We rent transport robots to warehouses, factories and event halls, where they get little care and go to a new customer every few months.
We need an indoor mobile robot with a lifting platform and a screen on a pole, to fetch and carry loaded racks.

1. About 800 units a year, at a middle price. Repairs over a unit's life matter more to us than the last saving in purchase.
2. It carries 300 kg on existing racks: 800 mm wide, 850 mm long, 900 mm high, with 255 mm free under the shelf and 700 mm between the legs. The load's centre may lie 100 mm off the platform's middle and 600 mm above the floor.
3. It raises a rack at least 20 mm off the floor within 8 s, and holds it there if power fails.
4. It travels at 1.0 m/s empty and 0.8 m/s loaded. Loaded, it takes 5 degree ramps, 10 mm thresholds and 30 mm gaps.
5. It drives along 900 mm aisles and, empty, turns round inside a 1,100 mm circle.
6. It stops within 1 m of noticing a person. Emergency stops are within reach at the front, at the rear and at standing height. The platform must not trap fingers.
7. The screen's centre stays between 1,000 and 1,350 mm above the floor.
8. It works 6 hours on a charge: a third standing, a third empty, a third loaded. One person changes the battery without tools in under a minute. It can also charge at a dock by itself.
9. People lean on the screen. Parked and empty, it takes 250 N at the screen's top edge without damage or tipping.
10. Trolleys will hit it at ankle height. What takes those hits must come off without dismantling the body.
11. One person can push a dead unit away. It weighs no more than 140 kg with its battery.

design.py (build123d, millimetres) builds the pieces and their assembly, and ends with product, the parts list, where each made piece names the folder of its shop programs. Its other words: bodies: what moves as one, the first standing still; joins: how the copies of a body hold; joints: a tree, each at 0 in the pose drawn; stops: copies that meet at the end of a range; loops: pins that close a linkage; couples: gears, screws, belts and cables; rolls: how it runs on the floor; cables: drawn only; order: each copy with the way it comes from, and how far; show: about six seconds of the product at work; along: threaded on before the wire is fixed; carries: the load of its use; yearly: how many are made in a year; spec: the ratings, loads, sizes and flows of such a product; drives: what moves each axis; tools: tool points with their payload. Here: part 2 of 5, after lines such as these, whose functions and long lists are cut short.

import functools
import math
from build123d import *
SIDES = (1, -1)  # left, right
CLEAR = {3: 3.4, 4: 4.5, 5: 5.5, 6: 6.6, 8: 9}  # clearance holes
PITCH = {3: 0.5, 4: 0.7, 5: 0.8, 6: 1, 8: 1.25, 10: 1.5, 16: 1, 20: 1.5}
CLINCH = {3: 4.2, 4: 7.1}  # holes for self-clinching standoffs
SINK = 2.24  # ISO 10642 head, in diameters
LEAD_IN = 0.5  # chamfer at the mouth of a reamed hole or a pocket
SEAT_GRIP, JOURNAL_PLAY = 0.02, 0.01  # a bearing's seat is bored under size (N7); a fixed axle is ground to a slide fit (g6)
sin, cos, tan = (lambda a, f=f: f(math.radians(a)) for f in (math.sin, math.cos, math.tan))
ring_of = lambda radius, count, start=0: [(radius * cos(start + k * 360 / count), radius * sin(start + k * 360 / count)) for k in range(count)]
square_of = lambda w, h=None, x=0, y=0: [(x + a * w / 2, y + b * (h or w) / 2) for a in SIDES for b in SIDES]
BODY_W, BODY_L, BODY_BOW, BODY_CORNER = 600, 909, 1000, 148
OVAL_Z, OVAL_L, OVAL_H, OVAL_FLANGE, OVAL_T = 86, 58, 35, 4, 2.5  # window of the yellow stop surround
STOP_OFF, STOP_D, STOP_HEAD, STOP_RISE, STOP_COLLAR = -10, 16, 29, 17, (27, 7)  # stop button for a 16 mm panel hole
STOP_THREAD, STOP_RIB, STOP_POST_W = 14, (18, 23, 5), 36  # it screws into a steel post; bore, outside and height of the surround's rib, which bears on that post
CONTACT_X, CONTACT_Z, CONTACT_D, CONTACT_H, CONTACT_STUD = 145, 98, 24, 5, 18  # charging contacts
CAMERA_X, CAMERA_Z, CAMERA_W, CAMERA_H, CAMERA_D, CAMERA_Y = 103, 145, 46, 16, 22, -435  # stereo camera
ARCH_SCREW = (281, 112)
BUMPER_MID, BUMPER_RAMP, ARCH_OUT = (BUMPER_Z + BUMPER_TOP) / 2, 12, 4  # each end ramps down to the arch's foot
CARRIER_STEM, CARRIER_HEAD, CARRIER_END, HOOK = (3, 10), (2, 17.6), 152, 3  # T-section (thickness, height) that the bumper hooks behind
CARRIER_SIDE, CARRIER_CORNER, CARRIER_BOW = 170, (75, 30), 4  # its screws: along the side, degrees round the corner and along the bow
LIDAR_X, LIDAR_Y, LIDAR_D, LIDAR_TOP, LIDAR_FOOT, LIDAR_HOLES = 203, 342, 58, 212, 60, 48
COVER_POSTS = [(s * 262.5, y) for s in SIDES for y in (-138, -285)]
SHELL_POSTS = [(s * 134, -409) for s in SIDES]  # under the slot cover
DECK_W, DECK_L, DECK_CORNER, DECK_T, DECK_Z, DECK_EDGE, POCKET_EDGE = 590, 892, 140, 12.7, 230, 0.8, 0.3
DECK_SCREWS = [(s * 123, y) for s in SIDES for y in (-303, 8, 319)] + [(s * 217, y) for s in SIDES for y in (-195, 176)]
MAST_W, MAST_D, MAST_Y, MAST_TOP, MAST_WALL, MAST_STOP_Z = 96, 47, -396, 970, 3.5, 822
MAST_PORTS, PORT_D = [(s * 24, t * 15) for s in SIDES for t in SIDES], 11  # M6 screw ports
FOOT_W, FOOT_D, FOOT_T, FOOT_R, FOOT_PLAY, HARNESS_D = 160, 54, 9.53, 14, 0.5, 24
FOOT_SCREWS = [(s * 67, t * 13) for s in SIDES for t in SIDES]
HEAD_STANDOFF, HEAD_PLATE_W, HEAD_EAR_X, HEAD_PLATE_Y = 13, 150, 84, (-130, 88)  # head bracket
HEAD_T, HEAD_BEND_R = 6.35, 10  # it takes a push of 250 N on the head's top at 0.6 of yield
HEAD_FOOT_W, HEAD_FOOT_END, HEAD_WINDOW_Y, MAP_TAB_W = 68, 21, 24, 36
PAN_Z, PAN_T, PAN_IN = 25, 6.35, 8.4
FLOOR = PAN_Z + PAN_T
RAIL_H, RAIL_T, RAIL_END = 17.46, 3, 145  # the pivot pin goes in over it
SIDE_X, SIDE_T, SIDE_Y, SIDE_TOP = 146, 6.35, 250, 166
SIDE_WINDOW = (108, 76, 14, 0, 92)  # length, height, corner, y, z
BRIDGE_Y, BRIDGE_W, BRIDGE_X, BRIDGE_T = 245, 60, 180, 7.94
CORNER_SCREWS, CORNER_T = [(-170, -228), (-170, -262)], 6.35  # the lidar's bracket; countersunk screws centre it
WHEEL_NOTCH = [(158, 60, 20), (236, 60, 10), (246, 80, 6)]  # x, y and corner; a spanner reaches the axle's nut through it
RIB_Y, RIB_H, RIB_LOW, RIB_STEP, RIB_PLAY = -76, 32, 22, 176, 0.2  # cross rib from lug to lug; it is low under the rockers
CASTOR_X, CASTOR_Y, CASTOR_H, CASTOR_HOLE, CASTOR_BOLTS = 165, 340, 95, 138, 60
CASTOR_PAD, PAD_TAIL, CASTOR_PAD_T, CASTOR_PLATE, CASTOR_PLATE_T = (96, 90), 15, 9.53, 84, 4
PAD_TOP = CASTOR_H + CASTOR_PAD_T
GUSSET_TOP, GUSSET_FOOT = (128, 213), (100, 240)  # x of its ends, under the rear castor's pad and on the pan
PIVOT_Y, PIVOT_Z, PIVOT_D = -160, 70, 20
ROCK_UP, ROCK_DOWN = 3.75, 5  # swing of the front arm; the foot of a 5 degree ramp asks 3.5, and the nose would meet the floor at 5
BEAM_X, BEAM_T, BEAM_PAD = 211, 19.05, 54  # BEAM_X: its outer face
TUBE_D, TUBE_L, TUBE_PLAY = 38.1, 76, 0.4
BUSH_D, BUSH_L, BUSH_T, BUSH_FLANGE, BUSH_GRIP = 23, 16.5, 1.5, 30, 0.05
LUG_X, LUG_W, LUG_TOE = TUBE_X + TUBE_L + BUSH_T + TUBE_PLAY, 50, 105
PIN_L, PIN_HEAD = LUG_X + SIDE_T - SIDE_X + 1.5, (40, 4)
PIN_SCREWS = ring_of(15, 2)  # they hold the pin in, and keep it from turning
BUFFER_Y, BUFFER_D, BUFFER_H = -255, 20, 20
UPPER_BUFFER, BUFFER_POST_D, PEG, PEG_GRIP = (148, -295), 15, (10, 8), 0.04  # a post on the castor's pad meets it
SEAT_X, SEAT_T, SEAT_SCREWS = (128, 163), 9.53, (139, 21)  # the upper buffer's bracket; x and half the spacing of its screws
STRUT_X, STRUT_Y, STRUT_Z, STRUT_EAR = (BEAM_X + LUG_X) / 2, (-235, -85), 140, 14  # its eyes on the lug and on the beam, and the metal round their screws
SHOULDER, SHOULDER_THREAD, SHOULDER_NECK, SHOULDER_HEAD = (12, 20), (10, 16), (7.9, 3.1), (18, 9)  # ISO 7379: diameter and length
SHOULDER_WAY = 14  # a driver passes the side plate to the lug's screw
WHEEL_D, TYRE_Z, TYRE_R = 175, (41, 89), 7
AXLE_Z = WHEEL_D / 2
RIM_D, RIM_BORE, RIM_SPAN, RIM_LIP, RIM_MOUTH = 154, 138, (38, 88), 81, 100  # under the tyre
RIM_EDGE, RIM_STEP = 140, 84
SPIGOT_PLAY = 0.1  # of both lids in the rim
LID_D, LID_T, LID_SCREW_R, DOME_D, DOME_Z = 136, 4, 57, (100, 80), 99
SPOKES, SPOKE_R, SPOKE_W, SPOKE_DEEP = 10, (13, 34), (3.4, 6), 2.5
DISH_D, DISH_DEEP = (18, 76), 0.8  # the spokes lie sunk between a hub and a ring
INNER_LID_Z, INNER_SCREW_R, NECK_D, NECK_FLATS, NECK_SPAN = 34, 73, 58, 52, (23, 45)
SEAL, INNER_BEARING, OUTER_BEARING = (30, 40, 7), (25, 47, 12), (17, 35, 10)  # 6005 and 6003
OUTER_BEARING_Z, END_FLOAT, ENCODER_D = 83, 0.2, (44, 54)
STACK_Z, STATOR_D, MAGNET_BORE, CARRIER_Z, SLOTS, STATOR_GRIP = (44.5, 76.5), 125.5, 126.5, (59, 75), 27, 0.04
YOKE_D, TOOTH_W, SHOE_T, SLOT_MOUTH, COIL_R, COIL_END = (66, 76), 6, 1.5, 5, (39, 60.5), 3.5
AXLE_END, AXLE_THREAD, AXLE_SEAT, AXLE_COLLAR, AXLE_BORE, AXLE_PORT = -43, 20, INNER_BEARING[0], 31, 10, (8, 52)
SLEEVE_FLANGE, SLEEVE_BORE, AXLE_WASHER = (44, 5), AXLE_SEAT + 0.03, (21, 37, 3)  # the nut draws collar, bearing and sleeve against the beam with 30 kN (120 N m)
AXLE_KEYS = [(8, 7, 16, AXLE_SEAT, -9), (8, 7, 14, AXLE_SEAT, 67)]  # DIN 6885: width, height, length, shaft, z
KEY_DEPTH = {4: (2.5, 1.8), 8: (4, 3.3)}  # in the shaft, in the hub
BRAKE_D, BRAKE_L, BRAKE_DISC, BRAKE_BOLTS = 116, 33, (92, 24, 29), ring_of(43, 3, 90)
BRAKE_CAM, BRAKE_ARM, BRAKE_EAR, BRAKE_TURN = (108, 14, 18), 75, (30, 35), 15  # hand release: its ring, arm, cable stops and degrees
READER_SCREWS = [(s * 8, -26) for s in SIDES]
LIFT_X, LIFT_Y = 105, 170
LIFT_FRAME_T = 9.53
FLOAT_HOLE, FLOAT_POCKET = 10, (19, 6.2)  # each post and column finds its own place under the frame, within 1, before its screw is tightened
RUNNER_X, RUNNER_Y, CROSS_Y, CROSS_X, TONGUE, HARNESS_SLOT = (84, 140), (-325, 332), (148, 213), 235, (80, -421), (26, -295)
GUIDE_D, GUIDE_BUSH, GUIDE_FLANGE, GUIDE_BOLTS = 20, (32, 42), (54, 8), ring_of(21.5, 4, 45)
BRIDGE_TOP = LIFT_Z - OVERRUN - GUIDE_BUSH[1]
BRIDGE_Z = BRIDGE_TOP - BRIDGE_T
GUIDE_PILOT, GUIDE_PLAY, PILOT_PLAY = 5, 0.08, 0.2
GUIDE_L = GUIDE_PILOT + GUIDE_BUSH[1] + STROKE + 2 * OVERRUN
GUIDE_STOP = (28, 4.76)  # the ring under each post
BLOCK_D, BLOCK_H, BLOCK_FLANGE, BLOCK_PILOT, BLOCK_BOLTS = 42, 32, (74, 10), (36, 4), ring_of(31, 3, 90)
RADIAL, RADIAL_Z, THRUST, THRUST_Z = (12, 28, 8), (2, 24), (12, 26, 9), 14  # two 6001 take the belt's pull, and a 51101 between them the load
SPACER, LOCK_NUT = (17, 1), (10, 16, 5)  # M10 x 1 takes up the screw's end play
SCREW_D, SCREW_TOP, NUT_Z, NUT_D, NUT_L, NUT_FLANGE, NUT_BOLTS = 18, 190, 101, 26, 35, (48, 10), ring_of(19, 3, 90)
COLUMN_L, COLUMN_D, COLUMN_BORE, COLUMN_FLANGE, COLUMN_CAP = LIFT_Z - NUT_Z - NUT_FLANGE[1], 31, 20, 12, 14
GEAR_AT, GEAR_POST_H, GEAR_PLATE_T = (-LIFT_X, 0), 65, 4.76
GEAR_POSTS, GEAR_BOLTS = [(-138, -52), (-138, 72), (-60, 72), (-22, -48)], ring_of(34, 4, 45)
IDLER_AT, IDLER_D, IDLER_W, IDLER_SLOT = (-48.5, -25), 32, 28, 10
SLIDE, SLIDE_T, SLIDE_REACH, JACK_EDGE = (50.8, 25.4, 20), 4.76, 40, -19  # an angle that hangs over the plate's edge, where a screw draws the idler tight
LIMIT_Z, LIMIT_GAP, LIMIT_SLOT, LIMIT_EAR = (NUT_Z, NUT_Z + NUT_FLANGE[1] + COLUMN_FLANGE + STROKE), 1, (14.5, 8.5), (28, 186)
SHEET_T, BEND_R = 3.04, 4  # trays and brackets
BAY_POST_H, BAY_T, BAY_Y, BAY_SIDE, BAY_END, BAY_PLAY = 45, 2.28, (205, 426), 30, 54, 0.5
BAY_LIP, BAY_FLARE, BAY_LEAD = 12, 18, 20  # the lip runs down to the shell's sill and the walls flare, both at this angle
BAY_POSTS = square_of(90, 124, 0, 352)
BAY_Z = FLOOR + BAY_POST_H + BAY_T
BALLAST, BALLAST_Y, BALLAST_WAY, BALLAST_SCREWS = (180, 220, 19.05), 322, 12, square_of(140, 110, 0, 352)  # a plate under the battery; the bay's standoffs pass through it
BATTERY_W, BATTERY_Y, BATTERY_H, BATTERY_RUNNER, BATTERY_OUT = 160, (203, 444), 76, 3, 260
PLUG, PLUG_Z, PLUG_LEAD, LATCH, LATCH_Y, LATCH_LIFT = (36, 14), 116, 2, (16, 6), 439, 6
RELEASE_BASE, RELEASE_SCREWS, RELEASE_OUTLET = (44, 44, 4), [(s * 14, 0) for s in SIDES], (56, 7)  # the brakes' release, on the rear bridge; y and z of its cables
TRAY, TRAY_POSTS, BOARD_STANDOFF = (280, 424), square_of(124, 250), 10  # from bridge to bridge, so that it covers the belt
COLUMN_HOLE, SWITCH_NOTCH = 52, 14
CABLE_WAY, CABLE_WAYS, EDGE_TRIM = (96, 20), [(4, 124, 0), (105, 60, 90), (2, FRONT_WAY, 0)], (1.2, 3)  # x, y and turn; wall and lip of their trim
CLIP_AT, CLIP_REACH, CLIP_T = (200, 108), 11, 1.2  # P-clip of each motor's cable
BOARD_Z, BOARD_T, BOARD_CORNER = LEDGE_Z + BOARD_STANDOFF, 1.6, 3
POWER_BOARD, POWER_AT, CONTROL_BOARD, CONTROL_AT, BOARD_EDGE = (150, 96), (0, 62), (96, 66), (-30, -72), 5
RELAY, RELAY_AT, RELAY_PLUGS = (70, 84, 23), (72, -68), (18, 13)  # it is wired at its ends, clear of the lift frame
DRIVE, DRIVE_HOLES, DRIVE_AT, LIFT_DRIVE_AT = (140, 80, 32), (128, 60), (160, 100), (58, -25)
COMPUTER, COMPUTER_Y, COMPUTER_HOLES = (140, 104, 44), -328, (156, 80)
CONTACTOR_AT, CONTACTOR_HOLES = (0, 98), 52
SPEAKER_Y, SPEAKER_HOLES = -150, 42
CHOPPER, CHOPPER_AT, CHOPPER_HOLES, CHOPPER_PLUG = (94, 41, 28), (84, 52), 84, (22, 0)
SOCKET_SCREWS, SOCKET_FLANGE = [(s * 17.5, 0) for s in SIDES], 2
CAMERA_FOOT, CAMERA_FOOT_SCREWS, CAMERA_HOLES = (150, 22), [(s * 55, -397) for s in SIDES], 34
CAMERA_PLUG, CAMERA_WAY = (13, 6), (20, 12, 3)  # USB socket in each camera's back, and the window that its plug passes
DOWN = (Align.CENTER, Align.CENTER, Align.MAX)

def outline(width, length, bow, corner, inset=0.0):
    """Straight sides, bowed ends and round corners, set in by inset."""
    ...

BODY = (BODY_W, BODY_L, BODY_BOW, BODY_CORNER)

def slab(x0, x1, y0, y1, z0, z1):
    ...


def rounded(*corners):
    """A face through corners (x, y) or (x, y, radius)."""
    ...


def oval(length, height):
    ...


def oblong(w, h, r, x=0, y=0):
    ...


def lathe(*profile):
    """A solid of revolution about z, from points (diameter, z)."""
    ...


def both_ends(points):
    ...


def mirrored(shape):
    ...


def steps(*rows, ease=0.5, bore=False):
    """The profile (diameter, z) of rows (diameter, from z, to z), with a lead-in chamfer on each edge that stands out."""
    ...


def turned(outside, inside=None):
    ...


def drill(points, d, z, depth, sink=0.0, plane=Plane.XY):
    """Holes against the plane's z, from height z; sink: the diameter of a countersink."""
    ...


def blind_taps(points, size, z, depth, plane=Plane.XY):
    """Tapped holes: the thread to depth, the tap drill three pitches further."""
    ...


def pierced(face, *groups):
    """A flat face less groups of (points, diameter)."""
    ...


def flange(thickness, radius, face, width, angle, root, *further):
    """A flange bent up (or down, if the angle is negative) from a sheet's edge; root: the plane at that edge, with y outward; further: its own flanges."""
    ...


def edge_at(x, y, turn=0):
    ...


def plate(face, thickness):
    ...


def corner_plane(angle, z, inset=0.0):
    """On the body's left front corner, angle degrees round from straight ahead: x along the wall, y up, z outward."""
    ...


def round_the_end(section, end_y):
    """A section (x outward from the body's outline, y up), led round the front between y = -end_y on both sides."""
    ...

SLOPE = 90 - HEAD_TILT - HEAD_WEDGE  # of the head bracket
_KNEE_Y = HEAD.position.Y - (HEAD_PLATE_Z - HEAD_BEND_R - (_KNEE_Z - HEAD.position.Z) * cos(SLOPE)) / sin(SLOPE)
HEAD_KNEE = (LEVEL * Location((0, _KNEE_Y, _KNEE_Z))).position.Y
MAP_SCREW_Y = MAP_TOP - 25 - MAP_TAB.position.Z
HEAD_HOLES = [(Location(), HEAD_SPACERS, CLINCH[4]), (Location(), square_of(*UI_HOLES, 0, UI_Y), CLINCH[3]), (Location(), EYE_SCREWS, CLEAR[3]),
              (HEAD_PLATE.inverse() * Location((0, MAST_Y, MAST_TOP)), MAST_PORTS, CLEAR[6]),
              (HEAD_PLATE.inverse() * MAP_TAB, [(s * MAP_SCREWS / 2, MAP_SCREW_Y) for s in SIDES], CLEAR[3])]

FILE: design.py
def head_bracket_sheet():
    """The flat web, and its flanges as (face, width, angle, root)."""
    (y0, y1), w, foot = HEAD_PLATE_Y, HEAD_PLATE_W / 2, HEAD_FOOT_W / 2
    half = [(40, y0, 4), (w, y0 + 28, 8), (w, y1 - 32, 8), (HEAD_EAR_X, y1 - 20, 8), (HEAD_EAR_X, y1, 6)]
    web = rounded(*half, *((-x, y, r) for x, y, r in reversed(half)))
    gap, relief = foot + HEAD_T + 0.5, HEAD_KNEE - 4
    web -= rounded((-gap, relief, 3), (-foot, relief, 3), (-foot, HEAD_KNEE), (foot, HEAD_KNEE), (foot, relief, 3), (gap, relief, 3), (gap, HEAD_WINDOW_Y, 4), (-gap, HEAD_WINDOW_Y, 4))
    reach = MAST_Y + HEAD_FOOT_END - _KNEE_Y
    sole = pierced(rounded((-foot, 0), (foot, 0), (foot, reach, 4), (-foot, reach, 4)), ([(0, MAST_Y - _KNEE_Y + 2)], HARNESS_D))
    tab = rounded((-MAP_TAB_W / 2, 0), (MAP_TAB_W / 2, 0), (MAP_TAB_W / 2, MAP_SCREW_Y + 7, 4), (-MAP_TAB_W / 2, MAP_SCREW_Y + 7, 4))
    return web.face(), [(sole, HEAD_FOOT_W, -SLOPE, edge_at(0, HEAD_KNEE)), (tab, MAP_TAB_W, 90 - SLOPE, edge_at(0, y1))]


def folded(sheet, thickness, radius=BEND_R, holes=()):
    web, flanges = sheet
    with BuildPart() as part:
        extrude(web, amount=thickness, dir=(0, 0, 1))
        add([flange(thickness, radius, *f) for f in flanges])
        for frame, points, d in holes:
            add(drill(points, d, thickness + 1, thickness + 2, 0, Plane(frame)), mode=Mode.SUBTRACT)
    return part.part


def make_head_bracket():
    return folded(head_bracket_sheet(), HEAD_T, HEAD_BEND_R, HEAD_HOLES)


# ---------------------------------------------------------------- mast and deck

def mast_section():
    """The extrusion, with four screw ports at the core size of M6."""
    with BuildSketch() as hollow:
        SlotOverall(MAST_W - 2 * MAST_WALL, MAST_D - 2 * MAST_WALL)
        for x, y in MAST_PORTS:
            with Locations((x, y + math.copysign(PORT_D / 2, y))):
                SlotOverall(2 * PORT_D, PORT_D, rotation=90, mode=Mode.SUBTRACT)
        fillet([v for v in hollow.vertices() if abs(v.Y) > MAST_PORTS[0][1] + 2], 1.5)
    with BuildSketch() as section:
        SlotOverall(MAST_W, MAST_D)
        add(hollow.sketch, mode=Mode.SUBTRACT)
        with Locations(*MAST_PORTS):
            Circle((6 - PITCH[6]) / 2, mode=Mode.SUBTRACT)
    return section.face()


MAST_L, PORT_DEEP = MAST_TOP - DECK_Z, 22


def make_mast():
    with BuildPart() as part:
        extrude(mast_section(), amount=MAST_L, dir=(0, 0, 1))
        add(drill(MAST_PORTS, 6, MAST_L, PORT_DEEP) + drill(MAST_PORTS, 6, PORT_DEEP, PORT_DEEP), mode=Mode.SUBTRACT)
        add(drill([(0, MAST_STOP_Z - DECK_Z)], STOP_D, MAST_D / 2, MAST_WALL + 1, 0, Plane.XZ), mode=Mode.SUBTRACT)  # M16 x 1 for the stop button
    return part.part


UNDER = Plane((0, 0, 0), (1, 0, 0), (0, 0, -1))  # for holes from the underside


def make_mast_foot():
    with BuildPart() as part:
        with BuildSketch():
            RectangleRounded(FOOT_W, FOOT_D, FOOT_R)
            Circle(HARNESS_D / 2, mode=Mode.SUBTRACT)
        extrude(amount=FOOT_T)
        add(drill(FOOT_SCREWS, CLEAR[6], FOOT_T, FOOT_T, SINK * 6), mode=Mode.SUBTRACT)
        add(drill(MAST_PORTS, CLEAR[6], 0, FOOT_T, SINK * 6, UNDER) + drill(SOCKET_SCREWS, 3, FOOT_T, FOOT_T), mode=Mode.SUBTRACT)
    return part.part


FOOT_ON_DECK = [(x, MAST_Y + y) for x, y in FOOT_SCREWS]


def deck_outline():
    return Face(outline(DECK_W, DECK_L, BODY_BOW, DECK_CORNER))


def foot_pocket():
    return oblong(FOOT_W + 2 * FOOT_PLAY, FOOT_D + 2 * FOOT_PLAY, FOOT_R + FOOT_PLAY, 0, MAST_Y)


def make_deck():
    """Its top lies at z = 0."""
    with BuildPart() as part:
        extrude(deck_outline(), amount=DECK_T, dir=(0, 0, -1))
        chamfer(part.edges().group_by(Axis.Z)[-1], DECK_EDGE)
        extrude(foot_pocket(), amount=FOOT_T, dir=(0, 0, -1), mode=Mode.SUBTRACT)
        chamfer(part.faces().sort_by(Axis.Z)[-1].inner_wires()[0].edges(), POCKET_EDGE)
        add(drill(DECK_SCREWS, CLEAR[6], 0, DECK_T, SINK * 6) + drill(FOOT_ON_DECK, CLEAR[6], 0, DECK_T) + drill([(0, MAST_Y)], HARNESS_D, 0, DECK_T), mode=Mode.SUBTRACT)
    return part.part



LIFT_SCREWS = [(LIFT_X, -LIFT_Y), (LIFT_X, LIFT_Y), (-LIFT_X, LIFT_Y), (-LIFT_X, -LIFT_Y)]
GUIDES = square_of(2 * LIFT_X, 2 * BRIDGE_Y)
CASTORS = square_of(2 * CASTOR_X, 2 * CASTOR_Y)
BEAM_MID = BEAM_X - BEAM_T / 2
BUFFERS = [(s * BEAM_MID, BUFFER_Y) for s in SIDES]
TALL_POSTS = both_ends(COVER_POSTS + SHELL_POSTS) + TRAY_POSTS
ARCH_SCREWS = square_of(2 * ARCH_SCREW[0], 2 * ARCH_SCREW[1])
LIFT_DRIVE_SCREWS = square_of(*DRIVE_HOLES, *LIFT_DRIVE_AT)
CLIP_SCREWS = [(s * (CLIP_AT[0] + CLIP_REACH), CLIP_AT[1]) for s in SIDES]
COMPUTER_SCREWS = square_of(*COMPUTER_HOLES, 0, COMPUTER_Y)
CONTACTOR_SCREWS = [(CONTACTOR_AT[0] + s * CONTACTOR_HOLES / 2, CONTACTOR_AT[1]) for s in SIDES]
CHOPPER_SCREWS = [(CHOPPER_AT[0] + s * CHOPPER_HOLES / 2, CHOPPER_AT[1]) for s in SIDES]
SPEAKER_SCREWS = square_of(SPEAKER_HOLES, None, 0, SPEAKER_Y)
LIDAR_SCREWS = square_of(LIDAR_HOLES, None, -LIDAR_X, -LIDAR_Y)
around = lambda centres, pattern: [(x + a, y + b) for x, y in centres for a, b in pattern]

# Each flat piece has its cut outline, and a table of holes that are drilled afterwards: (points, kind, size).
PAN_HOLES = [(TALL_POSTS + ARCH_SCREWS + BAY_POSTS + LIFT_DRIVE_SCREWS + COMPUTER_SCREWS + CONTACTOR_SCREWS + CHOPPER_SCREWS + CAMERA_FOOT_SCREWS + CLIP_SCREWS, "tap", 4),
             (around(LIFT_SCREWS, BLOCK_BOLTS) + GEAR_POSTS + BUFFERS + BALLAST_SCREWS, "tap", 6), (SPEAKER_SCREWS, "tap", 3)]


def holed(face, thickness, holes):
    with BuildPart() as part:
        extrude(face, amount=thickness, dir=(0, 0, 1))
        for points, kind, size in holes:
            add(drill(points, CLEAR[size], thickness, thickness, SINK * size) if kind == "sink" else drill(points, size, thickness, thickness), mode=Mode.SUBTRACT)
            if kind == "ream":
                mouth = size + 2 * LEAD_IN
                add(drill(points, size, thickness, 1, mouth) + drill([(x, -y) for x, y in points], size, 0, 1, mouth, UNDER), mode=Mode.SUBTRACT)
    return part.part


def pan_face():
    half = [*WHEEL_NOTCH, (BODY_W, WHEEL_NOTCH[-1][1])]
    notch = rounded(*half, *((p[0], -p[1], *p[2:]) for p in reversed(half)))
    face = Face(outline(*BODY, PAN_IN)).cut(notch, mirrored(notch))
    return pierced(face, (CASTORS, CASTOR_HOLE), (LIFT_SCREWS, BLOCK_PILOT[0] + PILOT_PLAY), (around([(0, SPEAKER_Y)], [(0, 0), *ring_of(14, 6)]), 7))


def make_base_pan():
    return holed(pan_face(), PAN_T, PAN_HOLES)


def rib_face():
    """It carries the rockers' loads from the lugs to the side plates, past the pan's notches."""
    half = [(LUG_X + SIDE_T, 0), (LUG_X + SIDE_T, RIB_LOW, 2), (RIB_STEP + 12, RIB_LOW, 8), (RIB_STEP, RIB_H, 8)]
    return rounded(*half, *((-p[0], *p[1:]) for p in reversed(half)))


def make_cross_rib():
    return plate(rib_face(), SIDE_T)


SIDE_HOLES = [(square_of(*DRIVE_HOLES, *DRIVE_AT), "tap", 4), ([(PIVOT_Y, PIVOT_Z)], "ream", PIVOT_D)]


def side_face():
    """Seen from the left: x is the robot's y. The arm at the rear carries a castor."""
    pad, tail, seat = PAD_TOP, CASTOR_Y + CASTOR_PAD[1] / 2 - 5, BRIDGE_Y - BRIDGE_W / 2 - 0.3
    (e0, e1), ear = (s * LIMIT_EAR[0] / 2 - LIFT_Y for s in SIDES), LIMIT_EAR[1]
    r0, r1, rib = RIB_Y - RIB_PLAY, RIB_Y + SIDE_T + RIB_PLAY, FLOOR + RIB_H + RIB_PLAY
    face = rounded((-SIDE_Y, FLOOR), (r0, FLOOR), (r0, rib), (r1, rib), (r1, FLOOR), (SIDE_Y, FLOOR), (SIDE_Y, pad), (tail, pad), (tail, pad + 16, 5),
                   (BRIDGE_Y + BRIDGE_W / 2 + 5, BRIDGE_Z, 8), (seat, BRIDGE_Z), (seat, SIDE_TOP, 2), (e0, SIDE_TOP, 4), (e0, ear, 8), (e1, ear, 8), (e1, SIDE_TOP, 4),
                   (-seat, SIDE_TOP, 2), (-seat, BRIDGE_Z), (-SIDE_Y, BRIDGE_Z))
    return face.cut(oblong(*SIDE_WINDOW), Face(Wire.make_circle(SHOULDER_WAY / 2)).moved(Location((STRUT_Y[0], STRUT_Z))), *(oval(*LIMIT_SLOT).moved(Location((-LIFT_Y, z), 90)) for z in LIMIT_Z)).face()


def make_side_plate():
    return holed(side_face(), SIDE_T, SIDE_HOLES)


LUG_EAR = (STRUT_Y[0] - PIVOT_Y, STRUT_Z - FLOOR)
LUG_HOLES = [(around([(0, PIVOT_Z - FLOOR)], PIN_SCREWS), "tap", 4), ([LUG_EAR], "drill", SHOULDER_THREAD[0] + 0.2), ([(0, PIVOT_Z - FLOOR)], "ream", PIVOT_D)]


def lug_face():
    """Its heel is welded to the cross rib, and its long toe to the pan. The strut bears on its ear."""
    top, heel, (y, z) = PIVOT_Z - FLOOR + LUG_W / 2, RIB_Y - PIVOT_Y, LUG_EAR
    return rounded((-LUG_TOE, 0), (heel, 0), (heel, RIB_LOW, 8), (LUG_W / 2, top, 30), (y + 40, top, 20), (y + STRUT_EAR, z + STRUT_EAR, 12), (-LUG_TOE, z + STRUT_EAR, 12))


def make_pivot_lug():
    return holed(lug_face(), SIDE_T, LUG_HOLES)


BRIDGE_GUIDES = [(s * LIFT_X, 0) for s in SIDES]
BRIDGE_HOLES = [(around(BRIDGE_GUIDES, GUIDE_BOLTS) + RELEASE_SCREWS, "tap", 5), (square_of(*(2 * v for v in SEAT_SCREWS)), "tap", 6), ([(x, y + BRIDGE_Y) for x, y in CORNER_SCREWS], "sink", 6)]


def bridge_face():
    return pierced(oblong(2 * BRIDGE_X, BRIDGE_W, 5), (BRIDGE_GUIDES, GUIDE_BUSH[0] + PILOT_PLAY))


def make_guide_bridge():
    return holed(bridge_face(), BRIDGE_T, BRIDGE_HOLES)


PAD_HOLES = [(square_of(CASTOR_BOLTS), "tap", 8), ([(UPPER_BUFFER[0] - CASTOR_X, UPPER_BUFFER[1] + CASTOR_Y)], "ream", PEG[0])]


def pad_face():
    """Drawn for the left rocker; its tail carries the buffer post."""
    return oblong(CASTOR_PAD[0], CASTOR_PAD[1] + PAD_TAIL, 8, 0, PAD_TAIL / 2)


def make_castor_pad():
    return holed(pad_face(), CASTOR_PAD_T, PAD_HOLES)


REAR_PAD_HOLES = [(square_of(CASTOR_BOLTS, None, CASTOR_X, CASTOR_Y), "tap", 8)]


def rear_pad_face():
    """Drawn on the left. It reaches forward to the side plate's edge, where it lies on the gusset."""
    (x0, x1), tail = (CASTOR_X + s * CASTOR_PAD[0] / 2 for s in (-1, 1)), CASTOR_Y + CASTOR_PAD[1] / 2
    return rounded((GUSSET_TOP[0], SIDE_Y, 2), (x1, SIDE_Y, 2), (x1, tail, 8), (x0, tail, 8), (x0, SIDE_Y + 30, 8))


def make_rear_castor_pad():
    return holed(rear_pad_face(), CASTOR_PAD_T, REAR_PAD_HOLES)


def gusset_face():
    """It stands across the side plate's rear edge, and takes the rear castor's side load and twist down to the pan."""
    (t0, t1), (f0, f1), high = GUSSET_TOP, GUSSET_FOOT, CASTOR_H - FLOOR
    return rounded((f0, 0), (f1, 0), (f1, 10, 5), (t1, high), (t0, high), (f0, 10, 5))


def make_castor_gusset():
    return plate(gusset_face(), SIDE_T)


STOP_POST_HOLES = [([(0, 0)], "fine", STOP_D)]


def stop_post_face():
    """Drawn about the stop button's axis. A kick of 500 N bends its foot with 115 MPa."""
    w, foot = STOP_POST_W / 2, FLOOR - OVAL_Z
    return rounded((-w, foot), (w, foot), (w, w, 10), (-w, w, 10))

def make_stop_post():
    return holed(stop_post_face(), SIDE_T, STOP_POST_HOLES)


RAIL_IN = PAN_IN + RAIL_T / 2


def carrier_screws(inset, z):
    """The planes of the carrier's screws, with z outward."""
    r = BODY_BOW - inset
    left = [Plane((BODY_W / 2 - inset, -CARRIER_SIDE, z), (0, 1, 0), (1, 0, 0)), *(corner_plane(a, z, inset) for a in CARRIER_CORNER),
            Plane((r * sin(CARRIER_BOW), BODY_BOW - BODY_L / 2 - r * cos(CARRIER_BOW), z), z_dir=(sin(CARRIER_BOW), -cos(CARRIER_BOW), 0))]
    return [Plane((s * p.origin.X, p.origin.Y, z), (0, 0, 1), (s * p.z_dir.X, p.z_dir.Y, 0)) for p in left for s in SIDES]


RAIL_TAPS = carrier_screws(PAN_IN, BUMPER_MID - FLOOR)


def make_bumper_rail():
    with BuildPart() as part:
        add(round_the_end(rounded((-PAN_IN - RAIL_T, 0), (-PAN_IN, 0), (-PAN_IN, RAIL_H), (-PAN_IN - RAIL_T, RAIL_H)), RAIL_END))
        with Locations(*RAIL_TAPS):
            Cylinder(2, 3 * RAIL_T, mode=Mode.SUBTRACT)
    return part.part


CARRIER_IN = PAN_IN - CARRIER_STEM[0] - CARRIER_HEAD[0]  # its outer face
CARRIER_SINKS = carrier_screws(CARRIER_IN, 0)


def carrier_section():
    """Its corners: x outward from the body's outline, y up from its middle."""
    neck = CARRIER_STEM[0] - PAN_IN
    half = [(-PAN_IN, CARRIER_STEM[1] / 2), (neck, CARRIER_STEM[1] / 2), (neck, CARRIER_HEAD[1] / 2), (-CARRIER_IN, CARRIER_HEAD[1] / 2)]
    return [*half, *((x, -y) for x, y in reversed(half))]


def make_bumper_carrier():
    with BuildPart() as part:
        add(round_the_end(rounded(*carrier_section()), CARRIER_END))
        for plane in CARRIER_SINKS:
            add(drill([(0, 0)], CLEAR[4], 0, 8, SINK * 4, plane), mode=Mode.SUBTRACT)
    return part.part


BRIDGE_BACK = BRIDGE_W / 2 - BRIDGE_Y
SEAT_BOLTS = [(SEAT_SCREWS[0], s * SEAT_SCREWS[1] - BRIDGE_Y) for s in SIDES]
BUFFER_BRACKET_HOLES = [(SEAT_BOLTS, "drill", CLEAR[6]), ([UPPER_BUFFER], "tap", 6)]
LIDAR_BRACKET_HOLES = [(CORNER_SCREWS, "tap", 6), (LIDAR_SCREWS, "tap", 3)]


def buffer_bracket_face():
    """Drawn for the left side. It lies on the front bridge, round the guide's flange."""
    (x0, x1), nose = SEAT_X, UPPER_BUFFER[1] - BUFFER_D / 2 - 6
    return pierced(rounded((x0, BRIDGE_BACK, 4), (x1, BRIDGE_BACK, 4), (x1, nose, 14), (x0, nose, 14)), ([(LIFT_X, -BRIDGE_Y)], GUIDE_FLANGE[0] + 3))


def lidar_bracket_face():
    """Drawn at the right front corner."""
    x0, x1, y0, y1 = (v + s * LIDAR_FOOT / 2 for v in (-LIDAR_X, -LIDAR_Y) for s in (-1, 1))
    inner, front = -SIDE_X - SIDE_T - 5, BRIDGE_BACK - BRIDGE_W + 3
    return rounded((inner, BRIDGE_BACK, 4), (-BRIDGE_X - 15, BRIDGE_BACK, 12), (x0, y1, 20), (x0, y0, 6), (x1, y0, 6), (x1, front - 16, 12), (inner, front, 8))


def make_buffer_bracket():
    return holed(buffer_bracket_face(), SEAT_T, BUFFER_BRACKET_HOLES)


def make_lidar_bracket():
    return holed(lidar_bracket_face(), CORNER_T, LIDAR_BRACKET_HOLES)


BALLAST_HOLES = [(BALLAST_SCREWS, "sink", 6)]


def ballast_face():
    """It lies on the pan opposite the mast, and keeps the robot standing when somebody leans on the screen from the side."""
    return pierced(oblong(*BALLAST[:2], 8, 0, BALLAST_Y), (BAY_POSTS, BALLAST_WAY))


def make_ballast_plate():
    return holed(ballast_face(), BALLAST[2], BALLAST_HOLES)


BEAM_HOLES = [(around([(0, AXLE_Z)], BRAKE_BOLTS), "drill", CLEAR[6]), ([(0, AXLE_Z)], "ream", AXLE_SEAT), ([(STRUT_Y[1], STRUT_Z)], "tap", SHOULDER_THREAD[0]),
              ([(PIVOT_Y, PIVOT_Z)], "bore", TUBE_D + 0.1)]
BEAM_KEYWAY = (AXLE_KEYS[0][0], AXLE_SEAT / 2 + KEY_DEPTH[AXLE_KEYS[0][0]][1])


def beam_face():
    """Seen from the left, like the side plate. Its neck meets the lower buffer at the end of the swing, and the strut bears on its horn."""
    low = PIVOT_Z - (PIVOT_Z - FLOOR - BUFFER_H) / cos(ROCK_DOWN) + (PIVOT_Y - BUFFER_Y + BUFFER_D / 2 - 2.5) * tan(ROCK_DOWN)
    knee, nose, arch, high = CASTOR_PAD[1] / 2 + PAD_TAIL - CASTOR_Y + 0.5, -CASTOR_Y - 25, FLOOR + RIB_LOW + 9, PAD_TOP + 16
    y, top = STRUT_Y[1], STRUT_Z + STRUT_EAR
    horn = [(y + 30, AXLE_Z + 40, 15), (y + 10, top, 14), (y - 10, top, 14), (y - 38, high - 3, 20)]
    arm = rounded((RIB_Y - 12, arch, 20), (RIB_Y + 20, arch, 10), (-32, AXLE_Z - 42), (0, AXLE_Z + 40), *horn, (knee, high, 100), (nose, PAD_TOP + 9, 5), (nose, PAD_TOP), (knee, PAD_TOP),
                  (knee, low, 10), (BUFFER_Y + 25, low, 30), (PIVOT_Y - 12, PIVOT_Z - 30, 30), (PIVOT_Y + 14, PIVOT_Z - 30, 30))
    return (arm + Face(Wire.make_circle(BEAM_PAD)).moved(Location((0, AXLE_Z)))).face()


def make_rocker_beam():
    with BuildPart() as part:
        add(holed(beam_face(), BEAM_T, BEAM_HOLES))
        add(slab(0, BEAM_KEYWAY[1], AXLE_Z - BEAM_KEYWAY[0] / 2, AXLE_Z + BEAM_KEYWAY[0] / 2, 0, BEAM_T), mode=Mode.SUBTRACT)
    return part.part


def revolved(outside, inside=None, *cuts):
    with BuildPart() as part:
        add(turned(outside, inside))
        for tools in cuts:
            add(tools, mode=Mode.SUBTRACT)
    return part.part


TUBE_OUT, TUBE_IN = steps((TUBE_D, 0, TUBE_L)), steps((BUSH_D, 0, TUBE_L), bore=True)


def make_pivot_tube():
    return revolved(TUBE_OUT, TUBE_IN)


PIN_D = PIVOT_D - 0.04
PIN_OUT = steps((PIN_HEAD[0], -PIN_HEAD[1], 0), (PIN_D, 0, PIN_L), ease=0.8)


def groove(d, z0, z1):
    return lathe((d, z0), (d + 20, z0), (d + 20, z1), (d, z1))


def make_pivot_pin():
    return revolved(PIN_OUT, None, drill(PIN_SCREWS, CLEAR[4], 0, PIN_HEAD[1]))


# The post's front edge meets the upper buffer when the arm has risen by ROCK_UP.
BUFFER_POST_H = round((BRIDGE_TOP - BUFFER_H - PIVOT_Z - (PIVOT_Y - UPPER_BUFFER[1] + BUFFER_POST_D / 2 - LEAD_IN) * sin(ROCK_UP)) / cos(ROCK_UP) + PIVOT_Z - PAD_TOP, 1)
BUFFER_POST_OUT = steps((PEG[0] + PEG_GRIP, -PEG[1], 0), (BUFFER_POST_D, 0, BUFFER_POST_H))


def make_buffer_post():
    return revolved(BUFFER_POST_OUT)



AXLE_TIP = OUTER_BEARING_Z + OUTER_BEARING[2]
AXLE_STEP = 0.5 - BEAM_T  # the seat ends inside the beam, so that the washer bears on the beam
AXLE_GROUND = [(AXLE_SEAT - JOURNAL_PLAY, AXLE_STEP, NECK_SPAN[1]), (AXLE_SEAT + STATOR_GRIP, *CARRIER_Z), (OUTER_BEARING[0] - JOURNAL_PLAY, OUTER_BEARING_Z - END_FLOAT, AXLE_TIP)]
AXLE_OUT = steps((AXLE_THREAD - 0.02, AXLE_END, AXLE_STEP), AXLE_GROUND[0], (AXLE_COLLAR, NECK_SPAN[1], CARRIER_Z[0]), AXLE_GROUND[1], (21, CARRIER_Z[1], OUTER_BEARING_Z - END_FLOAT), AXLE_GROUND[2])
AXLE_DEEP = AXLE_PORT[1] + 5
AXLE_IN = [(AXLE_BORE + 1.6, AXLE_END), (AXLE_BORE, AXLE_END + 0.8), (AXLE_BORE, AXLE_DEEP), (0, AXLE_DEEP + 0.3 * AXLE_BORE), (0, AXLE_TIP)]
AXLE_RELIEF = (17.7, AXLE_STEP - 2.5, AXLE_STEP)  # at the end of the M20 x 1.5 thread


def key_plane(shaft, width, z):
    """On the floor of a keyseat that opens toward +x."""
    return Plane((shaft / 2 - KEY_DEPTH[width][0], 0, z), (0, 0, 1), (1, 0, 0))


def keyseat(width, length, shaft, z):
    return Solid.extrude(key_plane(shaft, width, z).from_local_coords(oval(length, width)), (8, 0, 0))


def keyway(width, bore, z0, z1):
    return slab(0, bore / 2 + KEY_DEPTH[width][1], -width / 2, width / 2, z0, z1)


def make_axle():
    port = drill([(0, AXLE_PORT[1])], AXLE_PORT[0], AXLE_COLLAR / 2, AXLE_COLLAR / 2, 0, Plane.YZ)  # the leads come out here
    return revolved(AXLE_OUT, AXLE_IN, groove(*AXLE_RELIEF), [keyseat(w, length, shaft, z) for w, _, length, shaft, z in AXLE_KEYS], port)


INNER_BEARING_Z = NECK_SPAN[1] - INNER_BEARING[2]
SLEEVE_OUT = steps((SLEEVE_FLANGE[0], 0, SLEEVE_FLANGE[1]), (SEAL[0], SLEEVE_FLANGE[1], INNER_BEARING_Z))  # the seal runs on it
SLEEVE_IN = steps((SLEEVE_BORE, 0, INNER_BEARING_Z), ease=0.3, bore=True)


def make_axle_sleeve():
    return revolved(SLEEVE_OUT, SLEEVE_IN)


RIM_OUT = steps((RIM_D, RIM_SPAN[0], RIM_STEP), (RIM_EDGE, RIM_STEP, RIM_SPAN[1]))
RIM_IN_STEPS = steps((RIM_BORE, RIM_SPAN[0], STACK_Z[1] + 1), (RIM_BORE - 6, STACK_Z[1] + 1, RIM_LIP), (RIM_MOUTH, RIM_LIP, RIM_SPAN[1]), bore=True)
LID_SCREWS, INNER_SCREWS, INNER_TAP = ring_of(LID_SCREW_R, 6), ring_of(INNER_SCREW_R, 6), 9


def make_rim():
    through = drill(LID_SCREWS, 4, RIM_SPAN[1], RIM_SPAN[1] - RIM_LIP)
    return revolved(RIM_OUT, RIM_IN_STEPS, through, blind_taps(INNER_SCREWS, 4, -RIM_SPAN[0], INNER_TAP, UNDER))


INNER_LID_OUT = steps((NECK_D, NECK_SPAN[0], INNER_LID_Z), (RIM_D, INNER_LID_Z, RIM_SPAN[0]), (RIM_BORE - SPIGOT_PLAY, RIM_SPAN[0], RIM_SPAN[0] + 2), (NECK_D, RIM_SPAN[0] + 2, NECK_SPAN[1]))
INNER_LID_IN = steps((SEAL[1], NECK_SPAN[0], INNER_BEARING_Z), (INNER_BEARING[1] - SEAT_GRIP, INNER_BEARING_Z, NECK_SPAN[1]), bore=True)
FLATS_END = BRAKE_DISC[2] + 2


def make_inner_lid():
    flats = [slab(*sorted((s * NECK_FLATS / 2, s * NECK_D)), -NECK_D, NECK_D, 0, FLATS_END) for s in SIDES]  # they drive the brake's disc
    return revolved(INNER_LID_OUT, INNER_LID_IN, flats, drill(INNER_SCREWS, CLEAR[4], RIM_SPAN[0], 6))


LID_FACE = RIM_SPAN[1] + LID_T
OUTER_LID_OUT = [*steps((ENCODER_D[0], RIM_LIP, RIM_SPAN[1] - 3), (RIM_MOUTH - SPIGOT_PLAY, RIM_SPAN[1] - 3, RIM_SPAN[1]), (LID_D, RIM_SPAN[1], LID_FACE)), (DOME_D[0], LID_FACE), (DOME_D[1], DOME_Z)]
LID_RELIEF = 28  # clear of the bearing's inner ring
OUTER_LID_IN = [*steps((OUTER_BEARING[1] - SEAT_GRIP, RIM_LIP, AXLE_TIP), bore=True)[:2], (OUTER_BEARING[1] - SEAT_GRIP, AXLE_TIP), (LID_RELIEF, AXLE_TIP), (LID_RELIEF, AXLE_TIP + 1), (0, AXLE_TIP + 1), (0, DOME_Z)]


def spoke_groove():
    (r0, r1), (w0, w1) = SPOKE_R, SPOKE_W
    a = math.degrees(math.asin((w1 - w0) / 2 / (r1 - r0)))
    p, q = ((r - w / 2 * sin(a), w / 2 * cos(a)) for r, w in ((r0, w0), (r1, w1)))
    return Face(Wire([Edge.make_line((p[0], -p[1]), (q[0], -q[1])), Edge.make_three_point_arc((q[0], -q[1]), (r1 + w1 / 2, 0), q),
                      Edge.make_line(q, p), Edge.make_three_point_arc(p, (r0 - w0 / 2, 0), (p[0], -p[1]))]))


def make_outer_lid():
    with BuildPart() as part:
        add(turned(OUTER_LID_OUT, OUTER_LID_IN))
        with BuildSketch(Plane.XY.offset(DOME_Z)):
            with PolarLocations(0, SPOKES):
                add(spoke_groove())
        extrude(amount=-SPOKE_DEEP, mode=Mode.SUBTRACT)
        add(ring(*DISH_D, DOME_Z - DISH_DEEP, DOME_Z), mode=Mode.SUBTRACT)
        add(drill(LID_SCREWS, CLEAR[4], LID_FACE, LID_T, SINK * 4), mode=Mode.SUBTRACT)
    return part.part



BLOCK_OUT = steps((BLOCK_PILOT[0], -BLOCK_PILOT[1], 0), (BLOCK_FLANGE[0], 0, BLOCK_FLANGE[1]), (BLOCK_D, BLOCK_FLANGE[1], BLOCK_H))
BLOCK_WEB, BLOCK_NECK = RADIAL_Z[0] + RADIAL[2], 21
# The upper 6001 slides in its seat (H7), so that the thrust bearing alone takes the load.
BLOCK_IN = steps((RADIAL[1] - SEAT_GRIP, -BLOCK_PILOT[1], BLOCK_WEB), (BLOCK_NECK, BLOCK_WEB, THRUST_Z), (THRUST[1] + 0.4, THRUST_Z, RADIAL_Z[1] - 2), (RADIAL[1] + 0.01, RADIAL_Z[1] - 2, BLOCK_H), bore=True)


def make_bearing_block():
    return revolved(BLOCK_OUT, BLOCK_IN, drill(BLOCK_BOLTS, CLEAR[6], BLOCK_FLANGE[1], BLOCK_FLANGE[1]))


COLUMN_OUT = steps((NUT_FLANGE[0], 0, COLUMN_FLANGE), (COLUMN_D, COLUMN_FLANGE, COLUMN_L - COLUMN_FLANGE), (NUT_FLANGE[0], COLUMN_L - COLUMN_FLANGE, COLUMN_L), ease=0.3)
COLUMN_SEAT, COLUMN_DEEP = NUT_L - NUT_FLANGE[1] + 1, COLUMN_L - COLUMN_CAP
COLUMN_IN = [*steps((NUT_D + 0.2, 0, COLUMN_SEAT), (COLUMN_BORE, COLUMN_SEAT, COLUMN_DEEP), bore=True)[:-2], (COLUMN_BORE, COLUMN_DEEP), (8, COLUMN_DEEP), (8, COLUMN_L)]


def make_lift_column():
    """One M8 clamps it at any angle, so it can be screwed to the exact height. The clamp holds 25 N m, and the nut asks 3.5."""
    return revolved(COLUMN_OUT, COLUMN_IN, drill(NUT_BOLTS, 5, COLUMN_FLANGE, COLUMN_FLANGE))


POST_D, POST_TAP = GUIDE_D - GUIDE_PLAY, 18


def make_guide_post():
    return revolved(steps((POST_D, 0, GUIDE_L), ease=1), None, blind_taps([(0, 0)], 8, GUIDE_L, POST_TAP), blind_taps([(0, 0)], 8, 0, POST_TAP, UNDER))


def guide_stop_face():
    return pierced(Face(Wire.make_circle(GUIDE_STOP[0] / 2)), ([(0, 0)], CLEAR[8]))


def make_guide_stop():
    return plate(guide_stop_face(), GUIDE_STOP[1])


LIFT_FRAME_HOLES, FLOATING = [(DECK_SCREWS + FOOT_ON_DECK, "tap", 6)], LIFT_SCREWS + GUIDES


def lift_frame_face():
    """Two runners, two cross members, and a slotted tongue under the mast."""
    (x0, x1), (y0, y1), (c0, c1), (tx, ty), (slot, slot_end) = RUNNER_X, RUNNER_Y, CROSS_Y, TONGUE, HARNESS_SLOT
    half = [(tx, ty, 10), (tx, y0, 20), (x1, y0, 18), (x1, -c1, 15), (CROSS_X, -c1, 15), (CROSS_X, -c0 - 25, 15), (x1, -c0, 20),
            (x1, c0 - 12, 20), (CROSS_X, c0 + 8, 15), (CROSS_X, c1 - 15, 15), (x1, c1, 20), (x1, y1, 12)]
    face = rounded(*half, *((-x, y, r) for x, y, r in reversed(half)))
    way = oval(slot_end - MAST_Y + slot, slot).moved(Location((0, (slot_end + MAST_Y) / 2), 90))
    return face.cut(way, oblong(2 * x0, 2 * c0, 20), oblong(2 * x0, y1 - 32 - c1, 15, 0, (y1 - 32 + c1) / 2)).face()


def make_lift_frame():
    with BuildPart() as part:
        add(holed(lift_frame_face(), LIFT_FRAME_T, LIFT_FRAME_HOLES))
        with Locations(*((x, y, LIFT_FRAME_T) for x, y in FLOATING)):
            CounterBoreHole(FLOAT_HOLE / 2, FLOAT_POCKET[0] / 2, FLOAT_POCKET[1])
    return part.part


def gear_plate_face():
    face = rounded((-SIDE_X + 1, -61, 5), (-12, -61, 8), (-12, -38, 3), (JACK_EDGE, -38, 2), (JACK_EDGE, -5, 8), (-50, 40, 20), (-50, 81, 8), (-SIDE_X + 1, 81, 5))
    face -= oval(CLEAR[8] + IDLER_SLOT, CLEAR[8]).moved(Location(IDLER_AT))  # the idler slides here to tension the belt
    return pierced(face, (GEAR_POSTS, CLEAR[6]), (around([GEAR_AT], GEAR_BOLTS), CLEAR[5]), ([GEAR_AT], 30))


def make_gearbox_plate():
    return plate(gear_plate_face(), GEAR_PLATE_T)


SLIDE_HOLES = [(Plane((SLIDE_REACH, 0, 0), z_dir=(0, -1, 0)), "drill", CLEAR[8]), (Plane((0, SLIDE_T + GEAR_PLATE_T / 2, 0), z_dir=(-1, 0, 0)), "tap", 4)]


def make_idler_slide():
    """The angle's corner lies on z."""
    with BuildPart() as part:
        with BuildSketch():
            Rectangle(SLIDE[0], SLIDE_T, align=Align.MIN)
            Rectangle(SLIDE_T, SLIDE[1], align=Align.MIN)
        extrude(amount=SLIDE[2] / 2, both=True)
        for plane, _, d in SLIDE_HOLES:
            add(drill([(0, 0)], d, 0, SLIDE_T, 0, plane), mode=Mode.SUBTRACT)
    return part.part



PLUG_SCREWS = [(s * (PLUG[0] / 2 + 8), PLUG_Z) for s in SIDES]


def battery_tray_sheet():
    (y0, y1), w = BAY_Y, BATTERY_W / 2 + BAY_PLAY - BEND_R
    floor = pierced(rounded((-w, y0), (w, y0), (w, y1), (-w, y1)), (BAY_POSTS, CLEAR[4]))
    half = [(w, 0), (w, BAY_LIP, 2), (LATCH[0], BAY_LIP, 2), (LATCH[0], BAY_LIP / 2, 2)]  # notched for the latch
    lip = rounded(*half, *((-p[0], *p[1:]) for p in reversed(half)))
    length, high = y1 - y0 - 16, BAY_SIDE - 4
    flare = rounded((-high / 2, 0), (high / 2, 0), (high / 2, BAY_FLARE, 4), (-high / 2, BAY_FLARE, 4))
    sides = []
    for s in SIDES:
        wall = rounded(*[(-s * length / 2, 0), (s * length / 2, 0), (s * length / 2, BAY_SIDE, 10), (-s * length / 2, BAY_SIDE)][::s])
        sides.append((wall, length, 90, edge_at(s * w, (y0 + y1) / 2, -90 * s), (flare, high, -BAY_LEAD, edge_at(-s * length / 2, BAY_SIDE - high / 2, 90 * s))))
    end = rounded((-60, 0), (60, 0), (60, BAY_END, 10), (-60, BAY_END, 10)) - oblong(PLUG[0] + 0.6, PLUG[1] + 0.6, 1, 0, PLUG_Z - BAY_Z - BEND_R)
    end = pierced(end, ([(x, z - BAY_Z - BEND_R) for x, z in PLUG_SCREWS], CLEAR[3]))
    return floor, [(lip, 2 * w, -BAY_LEAD, edge_at(0, y1)), *sides, (end, 120, 90, edge_at(0, y0, 180))]


def make_battery_tray():
    return folded(battery_tray_sheet(), BAY_T)


board_holes = lambda size, at=(0, 0): square_of(size[0] - 2 * BOARD_EDGE, size[1] - 2 * BOARD_EDGE, *at)
BOARD_POSTS = board_holes(POWER_BOARD, POWER_AT) + board_holes(CONTROL_BOARD, CONTROL_AT)
RELAY_SCREWS = [(RELAY_AT[0], RELAY_AT[1] + s * (RELAY[1] / 2 + 6)) for s in SIDES]


def tray_face():
    access = oval(IDLER_SLOT + 14, 14).moved(Location(IDLER_AT))  # for the key that sets the belt's idler
    notch = oblong(TRAY[0] / 4, SWITCH_NOTCH, 2, TRAY[0] / 2, -LIFT_Y)  # round the upper limit switch
    face = oblong(*TRAY, 12).cut(access, notch, *(oval(*CABLE_WAY).moved(Location((x, y), a)) for x, y, a in CABLE_WAYS))
    return pierced(face, (LIFT_SCREWS, COLUMN_HOLE), (TRAY_POSTS, CLEAR[4]), (BOARD_POSTS + RELAY_SCREWS, CLINCH[3]))


def make_electronics_tray():
    return plate(tray_face(), SHEET_T)


CAMERA_SCREWS = [(s * CAMERA_X + t * CAMERA_HOLES / 2, CAMERA_Z) for s in SIDES for t in SIDES]


def camera_bracket_sheet():
    y, (w, reach), z = CAMERA_Y + CAMERA_D + SHEET_T + BEND_R, CAMERA_FOOT, CAMERA_Z - FLOOR - SHEET_T - BEND_R
    foot = pierced(rounded((-w / 2, y), (w / 2, y), (w / 2, y + reach, 5), (-w / 2, y + reach, 5)), (CAMERA_FOOT_SCREWS, CLEAR[4]))
    half = [(w / 2, 0), (w / 2, z - 45, 20), (CAMERA_X + 25, z - 11, 6), (CAMERA_X + 25, z + 11, 4)]
    wall = rounded(*half, *((-p[0], *p[1:]) for p in reversed(half))) - oblong(w - 50, z - 40, 12, 0, z / 2)
    wall = pierced(wall.cut(*(oblong(*CAMERA_WAY, s * CAMERA_X, z) for s in SIDES)), ([(x, z) for x, _ in CAMERA_SCREWS], CLEAR[3]))
    return foot, [(wall, w, 90, edge_at(0, y, 180))]


def make_camera_bracket():
    return folded(camera_bracket_sheet(), SHEET_T)


def board(size):
    return plate(pierced(oblong(*size, BOARD_CORNER), (board_holes(size), 3.2)), BOARD_T)


def make_power_board():
    return board(POWER_BOARD)


def make_controller_board():
    return board(CONTROL_BOARD)


CONTACT_OUT = [*steps((6, -CONTACT_STUD, 0), (CONTACT_D, 0, CONTACT_H))[:-2], (CONTACT_D, CONTACT_H - 1.5), (CONTACT_D - 3, CONTACT_H)]
CONTACT_RELIEF = (4.4, -2, 0)


def make_charging_contact():
    return revolved(CONTACT_OUT, None, groove(*CONTACT_RELIEF))


# ---------------------------------------------------------------- bought parts, drawn simply to their sizes

CAP_HEAD = {3: 5.5, 4: 7, 5: 8.5, 6: 10, 8: 13}
KEY_SIZE = {3: 2.5, 4: 3, 5: 4, 6: 5, 8: 6}


def socketed(profile, top, across, deep):
    with BuildPart() as part:
        add(lathe(*profile))
        with BuildSketch(Plane.XY.offset(top)):
            RegularPolygon(across / 2, 6, major_radius=False)
        extrude(amount=-deep, mode=Mode.SUBTRACT)
    return part.part


def shank(d, length):
    return [(0, -length), (0.8 * d, -length), (d, 0.1 * d - length)]


@functools.cache
def cap_screw(d, length):  # ISO 4762
    return socketed([*shank(d, length), (d, 0), (CAP_HEAD[d], 0), (CAP_HEAD[d], 0.9 * d), (0.9 * CAP_HEAD[d], d), (0, d)], d, KEY_SIZE[d], 0.55 * d)


@functools.cache
def sunk_screw(d, length):  # ISO 10642
    return socketed([*shank(d, length), (d, (1 - SINK) * d / 2), (SINK * d, 0), (0, 0)], 0, KEY_SIZE[d] * 0.8, 0.44 * d)


@functools.cache
def button_screw(d, length):  # ISO 7380
    head = (1.9 if d < 6 else 1.75) * d
    return socketed([*shank(d, length), (d, 0), (head, 0), (head, 0.08 * d), (0.905 * head, 0.22 * d), (0.42 * head, 0.55 * d), (0, 0.55 * d)], 0.55 * d, KEY_SIZE[d] * 0.8, 0.33 * d)


@functools.cache
def tapping_screw(length):  # ISO 7049, 3.5
    with BuildPart() as part:
        add(lathe((0, -length), (0.7, -length), (3.5, 2.8 - length), (3.5, 0), (6.6, 0), (6.6, 1.7), (4.5, 2.9), (0, 2.9)))
        add([slab(-1.8, 1.8, -0.4, 0.4, 1.4, 3), slab(-0.4, 0.4, -1.8, 1.8, 1.4, 3)], mode=Mode.SUBTRACT)
    return part.part


def ring(bore, outside, z0, z1, ease=0.0):
    return revolved(steps((outside, z0, z1), ease=ease), steps((bore, z0, z1), ease=ease, bore=True)) if ease else revolved([(outside, z0), (outside, z1)], [(bore, z0), (bore, z1)])


@functools.cache
def hex_nut(d, across, height):
    with BuildPart() as part:
        with BuildSketch():
            RegularPolygon(across / 2, 6, major_radius=False)
            Circle(d / 2, mode=Mode.SUBTRACT)
        extrude(amount=height)
    return part.part


@functools.cache
def standoff(d, across, length):
    """Hexagon, with a stud of 6 below and a thread of 3 d in the top."""
    with BuildPart() as part:
        with BuildSketch():
            RegularPolygon(across / 2, 6, major_radius=False, rotation=30)
        extrude(amount=length)
        Cylinder(d / 2, 6, align=DOWN)
        add(drill([(0, 0)], d, length, 3 * d), mode=Mode.SUBTRACT)
    return part.part


def clinch_standoff(d, length):
    return ring(d, CLINCH[d], 0, length)


def set_screw(d, length):  # ISO 4026
    return socketed([*shank(d, length), (d, 0), (0, 0)], 0, d / 2, 0.6 * d)


def bearing_ring(size, outer):
    bore, outside, width = size
    split = bore + 0.32 * (outside - bore)
    return ring(split + 0.2, outside, 0, width, 0.3) if outer else ring(bore, split, 0, width, 0.3)


def make_lock_nut():
    """Its chamfered face touches the bearing's inner ring only."""
    d, across, height = LOCK_NUT
    with BuildPart() as part:
        add(hex_nut(d, across, height))
        add(lathe((0, 0), (across, 0), (across + 4, 1.5), (across + 4, height - 1.5), (across, height), (0, height)), mode=Mode.INTERSECT)
    return part.part


def parallel_key(width, height, length):  # DIN 6885 A
    return plate(oval(length, width), height)


def block(size, radius, z=0.0, x=0.0, y=0.0):
    return Solid.extrude(oblong(size[0], size[1], radius, x, y).moved(Location((0, 0, z))), (0, 0, size[2]))


def unit(bodies, *cuts):
    with BuildPart() as part:
        add(bodies)
        for tools in cuts:
            add(tools, mode=Mode.SUBTRACT)
    return part.part

def make_tyre():
    with BuildPart() as part:
        with BuildSketch(Plane.XZ):
            add(rounded((RIM_D / 2, TYRE_Z[0]), (WHEEL_D / 2, TYRE_Z[0], TYRE_R), (WHEEL_D / 2, TYRE_Z[1], TYRE_R), (RIM_EDGE / 2, TYRE_Z[1]), (RIM_EDGE / 2, RIM_STEP), (RIM_D / 2, RIM_STEP)))
        revolve(axis=Axis.Z)
    return part.part


def stator_teeth():
    with BuildSketch(Plane.XY.offset(STACK_Z[0])) as teeth:
        with PolarLocations(sum(COIL_R) / 2, SLOTS):
            Rectangle(COIL_R[1] - COIL_R[0] + 4, TOOTH_W)
    return teeth.sketch


def make_stator_core():
    """Laminated teeth on a spoked carrier. Thin shoes and wide slot mouths keep leakage flux out of the teeth at peak current."""
    with BuildPart() as part:
        add([ring(*YOKE_D, *STACK_Z), ring(STATOR_D - 2 * SHOE_T, STATOR_D, *STACK_Z), ring(AXLE_SEAT, YOKE_D[0] + 2, CARRIER_Z[1] - 6, CARRIER_Z[1]), ring(AXLE_SEAT, 40, *CARRIER_Z)])
        extrude(stator_teeth(), amount=STACK_Z[1] - STACK_Z[0])
        with BuildSketch(Plane.XY.offset(STACK_Z[0])):
            with PolarLocations((STATOR_D - SHOE_T) / 2, SLOTS, 180 / SLOTS):
                Rectangle(SHOE_T + 1, SLOT_MOUTH)
            for angle in (-20, 70, 160):
                SlotArc(CenterArc((0, 0), 26, angle, 40), 8)
        extrude(amount=STACK_Z[1] - STACK_Z[0], mode=Mode.SUBTRACT)
        mouth = lathe((AXLE_SEAT - 1, CARRIER_Z[0]), (AXLE_SEAT + 1, CARRIER_Z[0]), (AXLE_SEAT - 1, CARRIER_Z[0] + 1))
        add([keyway(AXLE_KEYS[1][0], AXLE_SEAT, *CARRIER_Z), *drill(READER_SCREWS, 3, CARRIER_Z[1], 6), mouth], mode=Mode.SUBTRACT)
    return part.part


def make_stator_winding():
    """Each coil fills half of the slot on both sides of its tooth."""
    side = [(r, r * tan(180 / SLOTS) - 0.2) for r in COIL_R]
    with BuildPart() as part:
        with BuildSketch(Plane.XY.offset(STACK_Z[0] - COIL_END)):
            with PolarLocations(0, SLOTS):
                add(rounded(*((x, -y) for x, y in side), *reversed(side)))
        extrude(amount=STACK_Z[1] - STACK_Z[0] + 2 * COIL_END)
        extrude(stator_teeth(), amount=STACK_Z[1] - STACK_Z[0], mode=Mode.SUBTRACT)
        add(ring(YOKE_D[1], YOKE_D[1] + 5, STACK_Z[0] - 3, STACK_Z[0] - 1))  # the links from coil to coil
    return part.part


def make_encoder_reader():
    return unit([block((24, 9, 2), 1, CARRIER_Z[1], 0, -26), block((8, 5, 5.5), 0.5, CARRIER_Z[1], 0, -25)], drill(READER_SCREWS, CLEAR[3], CARRIER_Z[1] + 2, 2))


BRAKE_PULL = Plane((0, BRAKE_ARM, sum(BRAKE_CAM[1:]) / 2), z_dir=(1, 0, 0))  # the line of the release cable


def make_brake_body():
    """Coil and armature, then the counter plate on three pillars. Either of its two ears takes the release cable's sheath."""
    _, z0, z1 = BRAKE_DISC
    pillars = [Solid.make_cylinder(4.5, BRAKE_L, Plane((x, y, 0))) for x, y in ring_of(BRAKE_D / 2 - 6, 3, 30)]
    ears = [slab(*sorted(s * x for x in BRAKE_EAR), 42, BRAKE_ARM + 5, BRAKE_CAM[1] - 4, BRAKE_CAM[2] + 4) for s in SIDES]
    return unit([ring(SLEEVE_FLANGE[0] + 1, BRAKE_D, 0, 20, 0.5), ring(NECK_D + 4, BRAKE_D, 20 - 0.5, z0 - 0.2), ring(NECK_D + 4, BRAKE_D, z1 + 0.2, BRAKE_L), *pillars, *ears],
                drill([(x, -y) for x, y in BRAKE_BOLTS], 6, 0, 14, 0, UNDER), ring(BRAKE_CAM[0], BRAKE_D + 1, *BRAKE_CAM[1:]), drill([(0, 0)], 4.2, BRAKE_EAR[1], 2 * BRAKE_EAR[1], 0, BRAKE_PULL))


def make_brake_lever():
    """Turned either way, its ring rides up ball ramps and draws the armature off the disc."""
    z0, z1 = BRAKE_CAM[1] + 0.1, BRAKE_CAM[2] - 0.1
    return unit([ring(BRAKE_CAM[0] + 0.2, BRAKE_D, z0, z1), slab(-4, 4, BRAKE_D / 2 - 2, BRAKE_ARM + 5, z0, z1)])


def make_brake_disc():
    hole = Solid.make_cylinder(NECK_D / 2 + 0.1, 50) & slab(-NECK_FLATS / 2 - 0.1, NECK_FLATS / 2 + 0.1, -50, 50, 0, 50)
    return unit(ring(20, *BRAKE_DISC), hole)
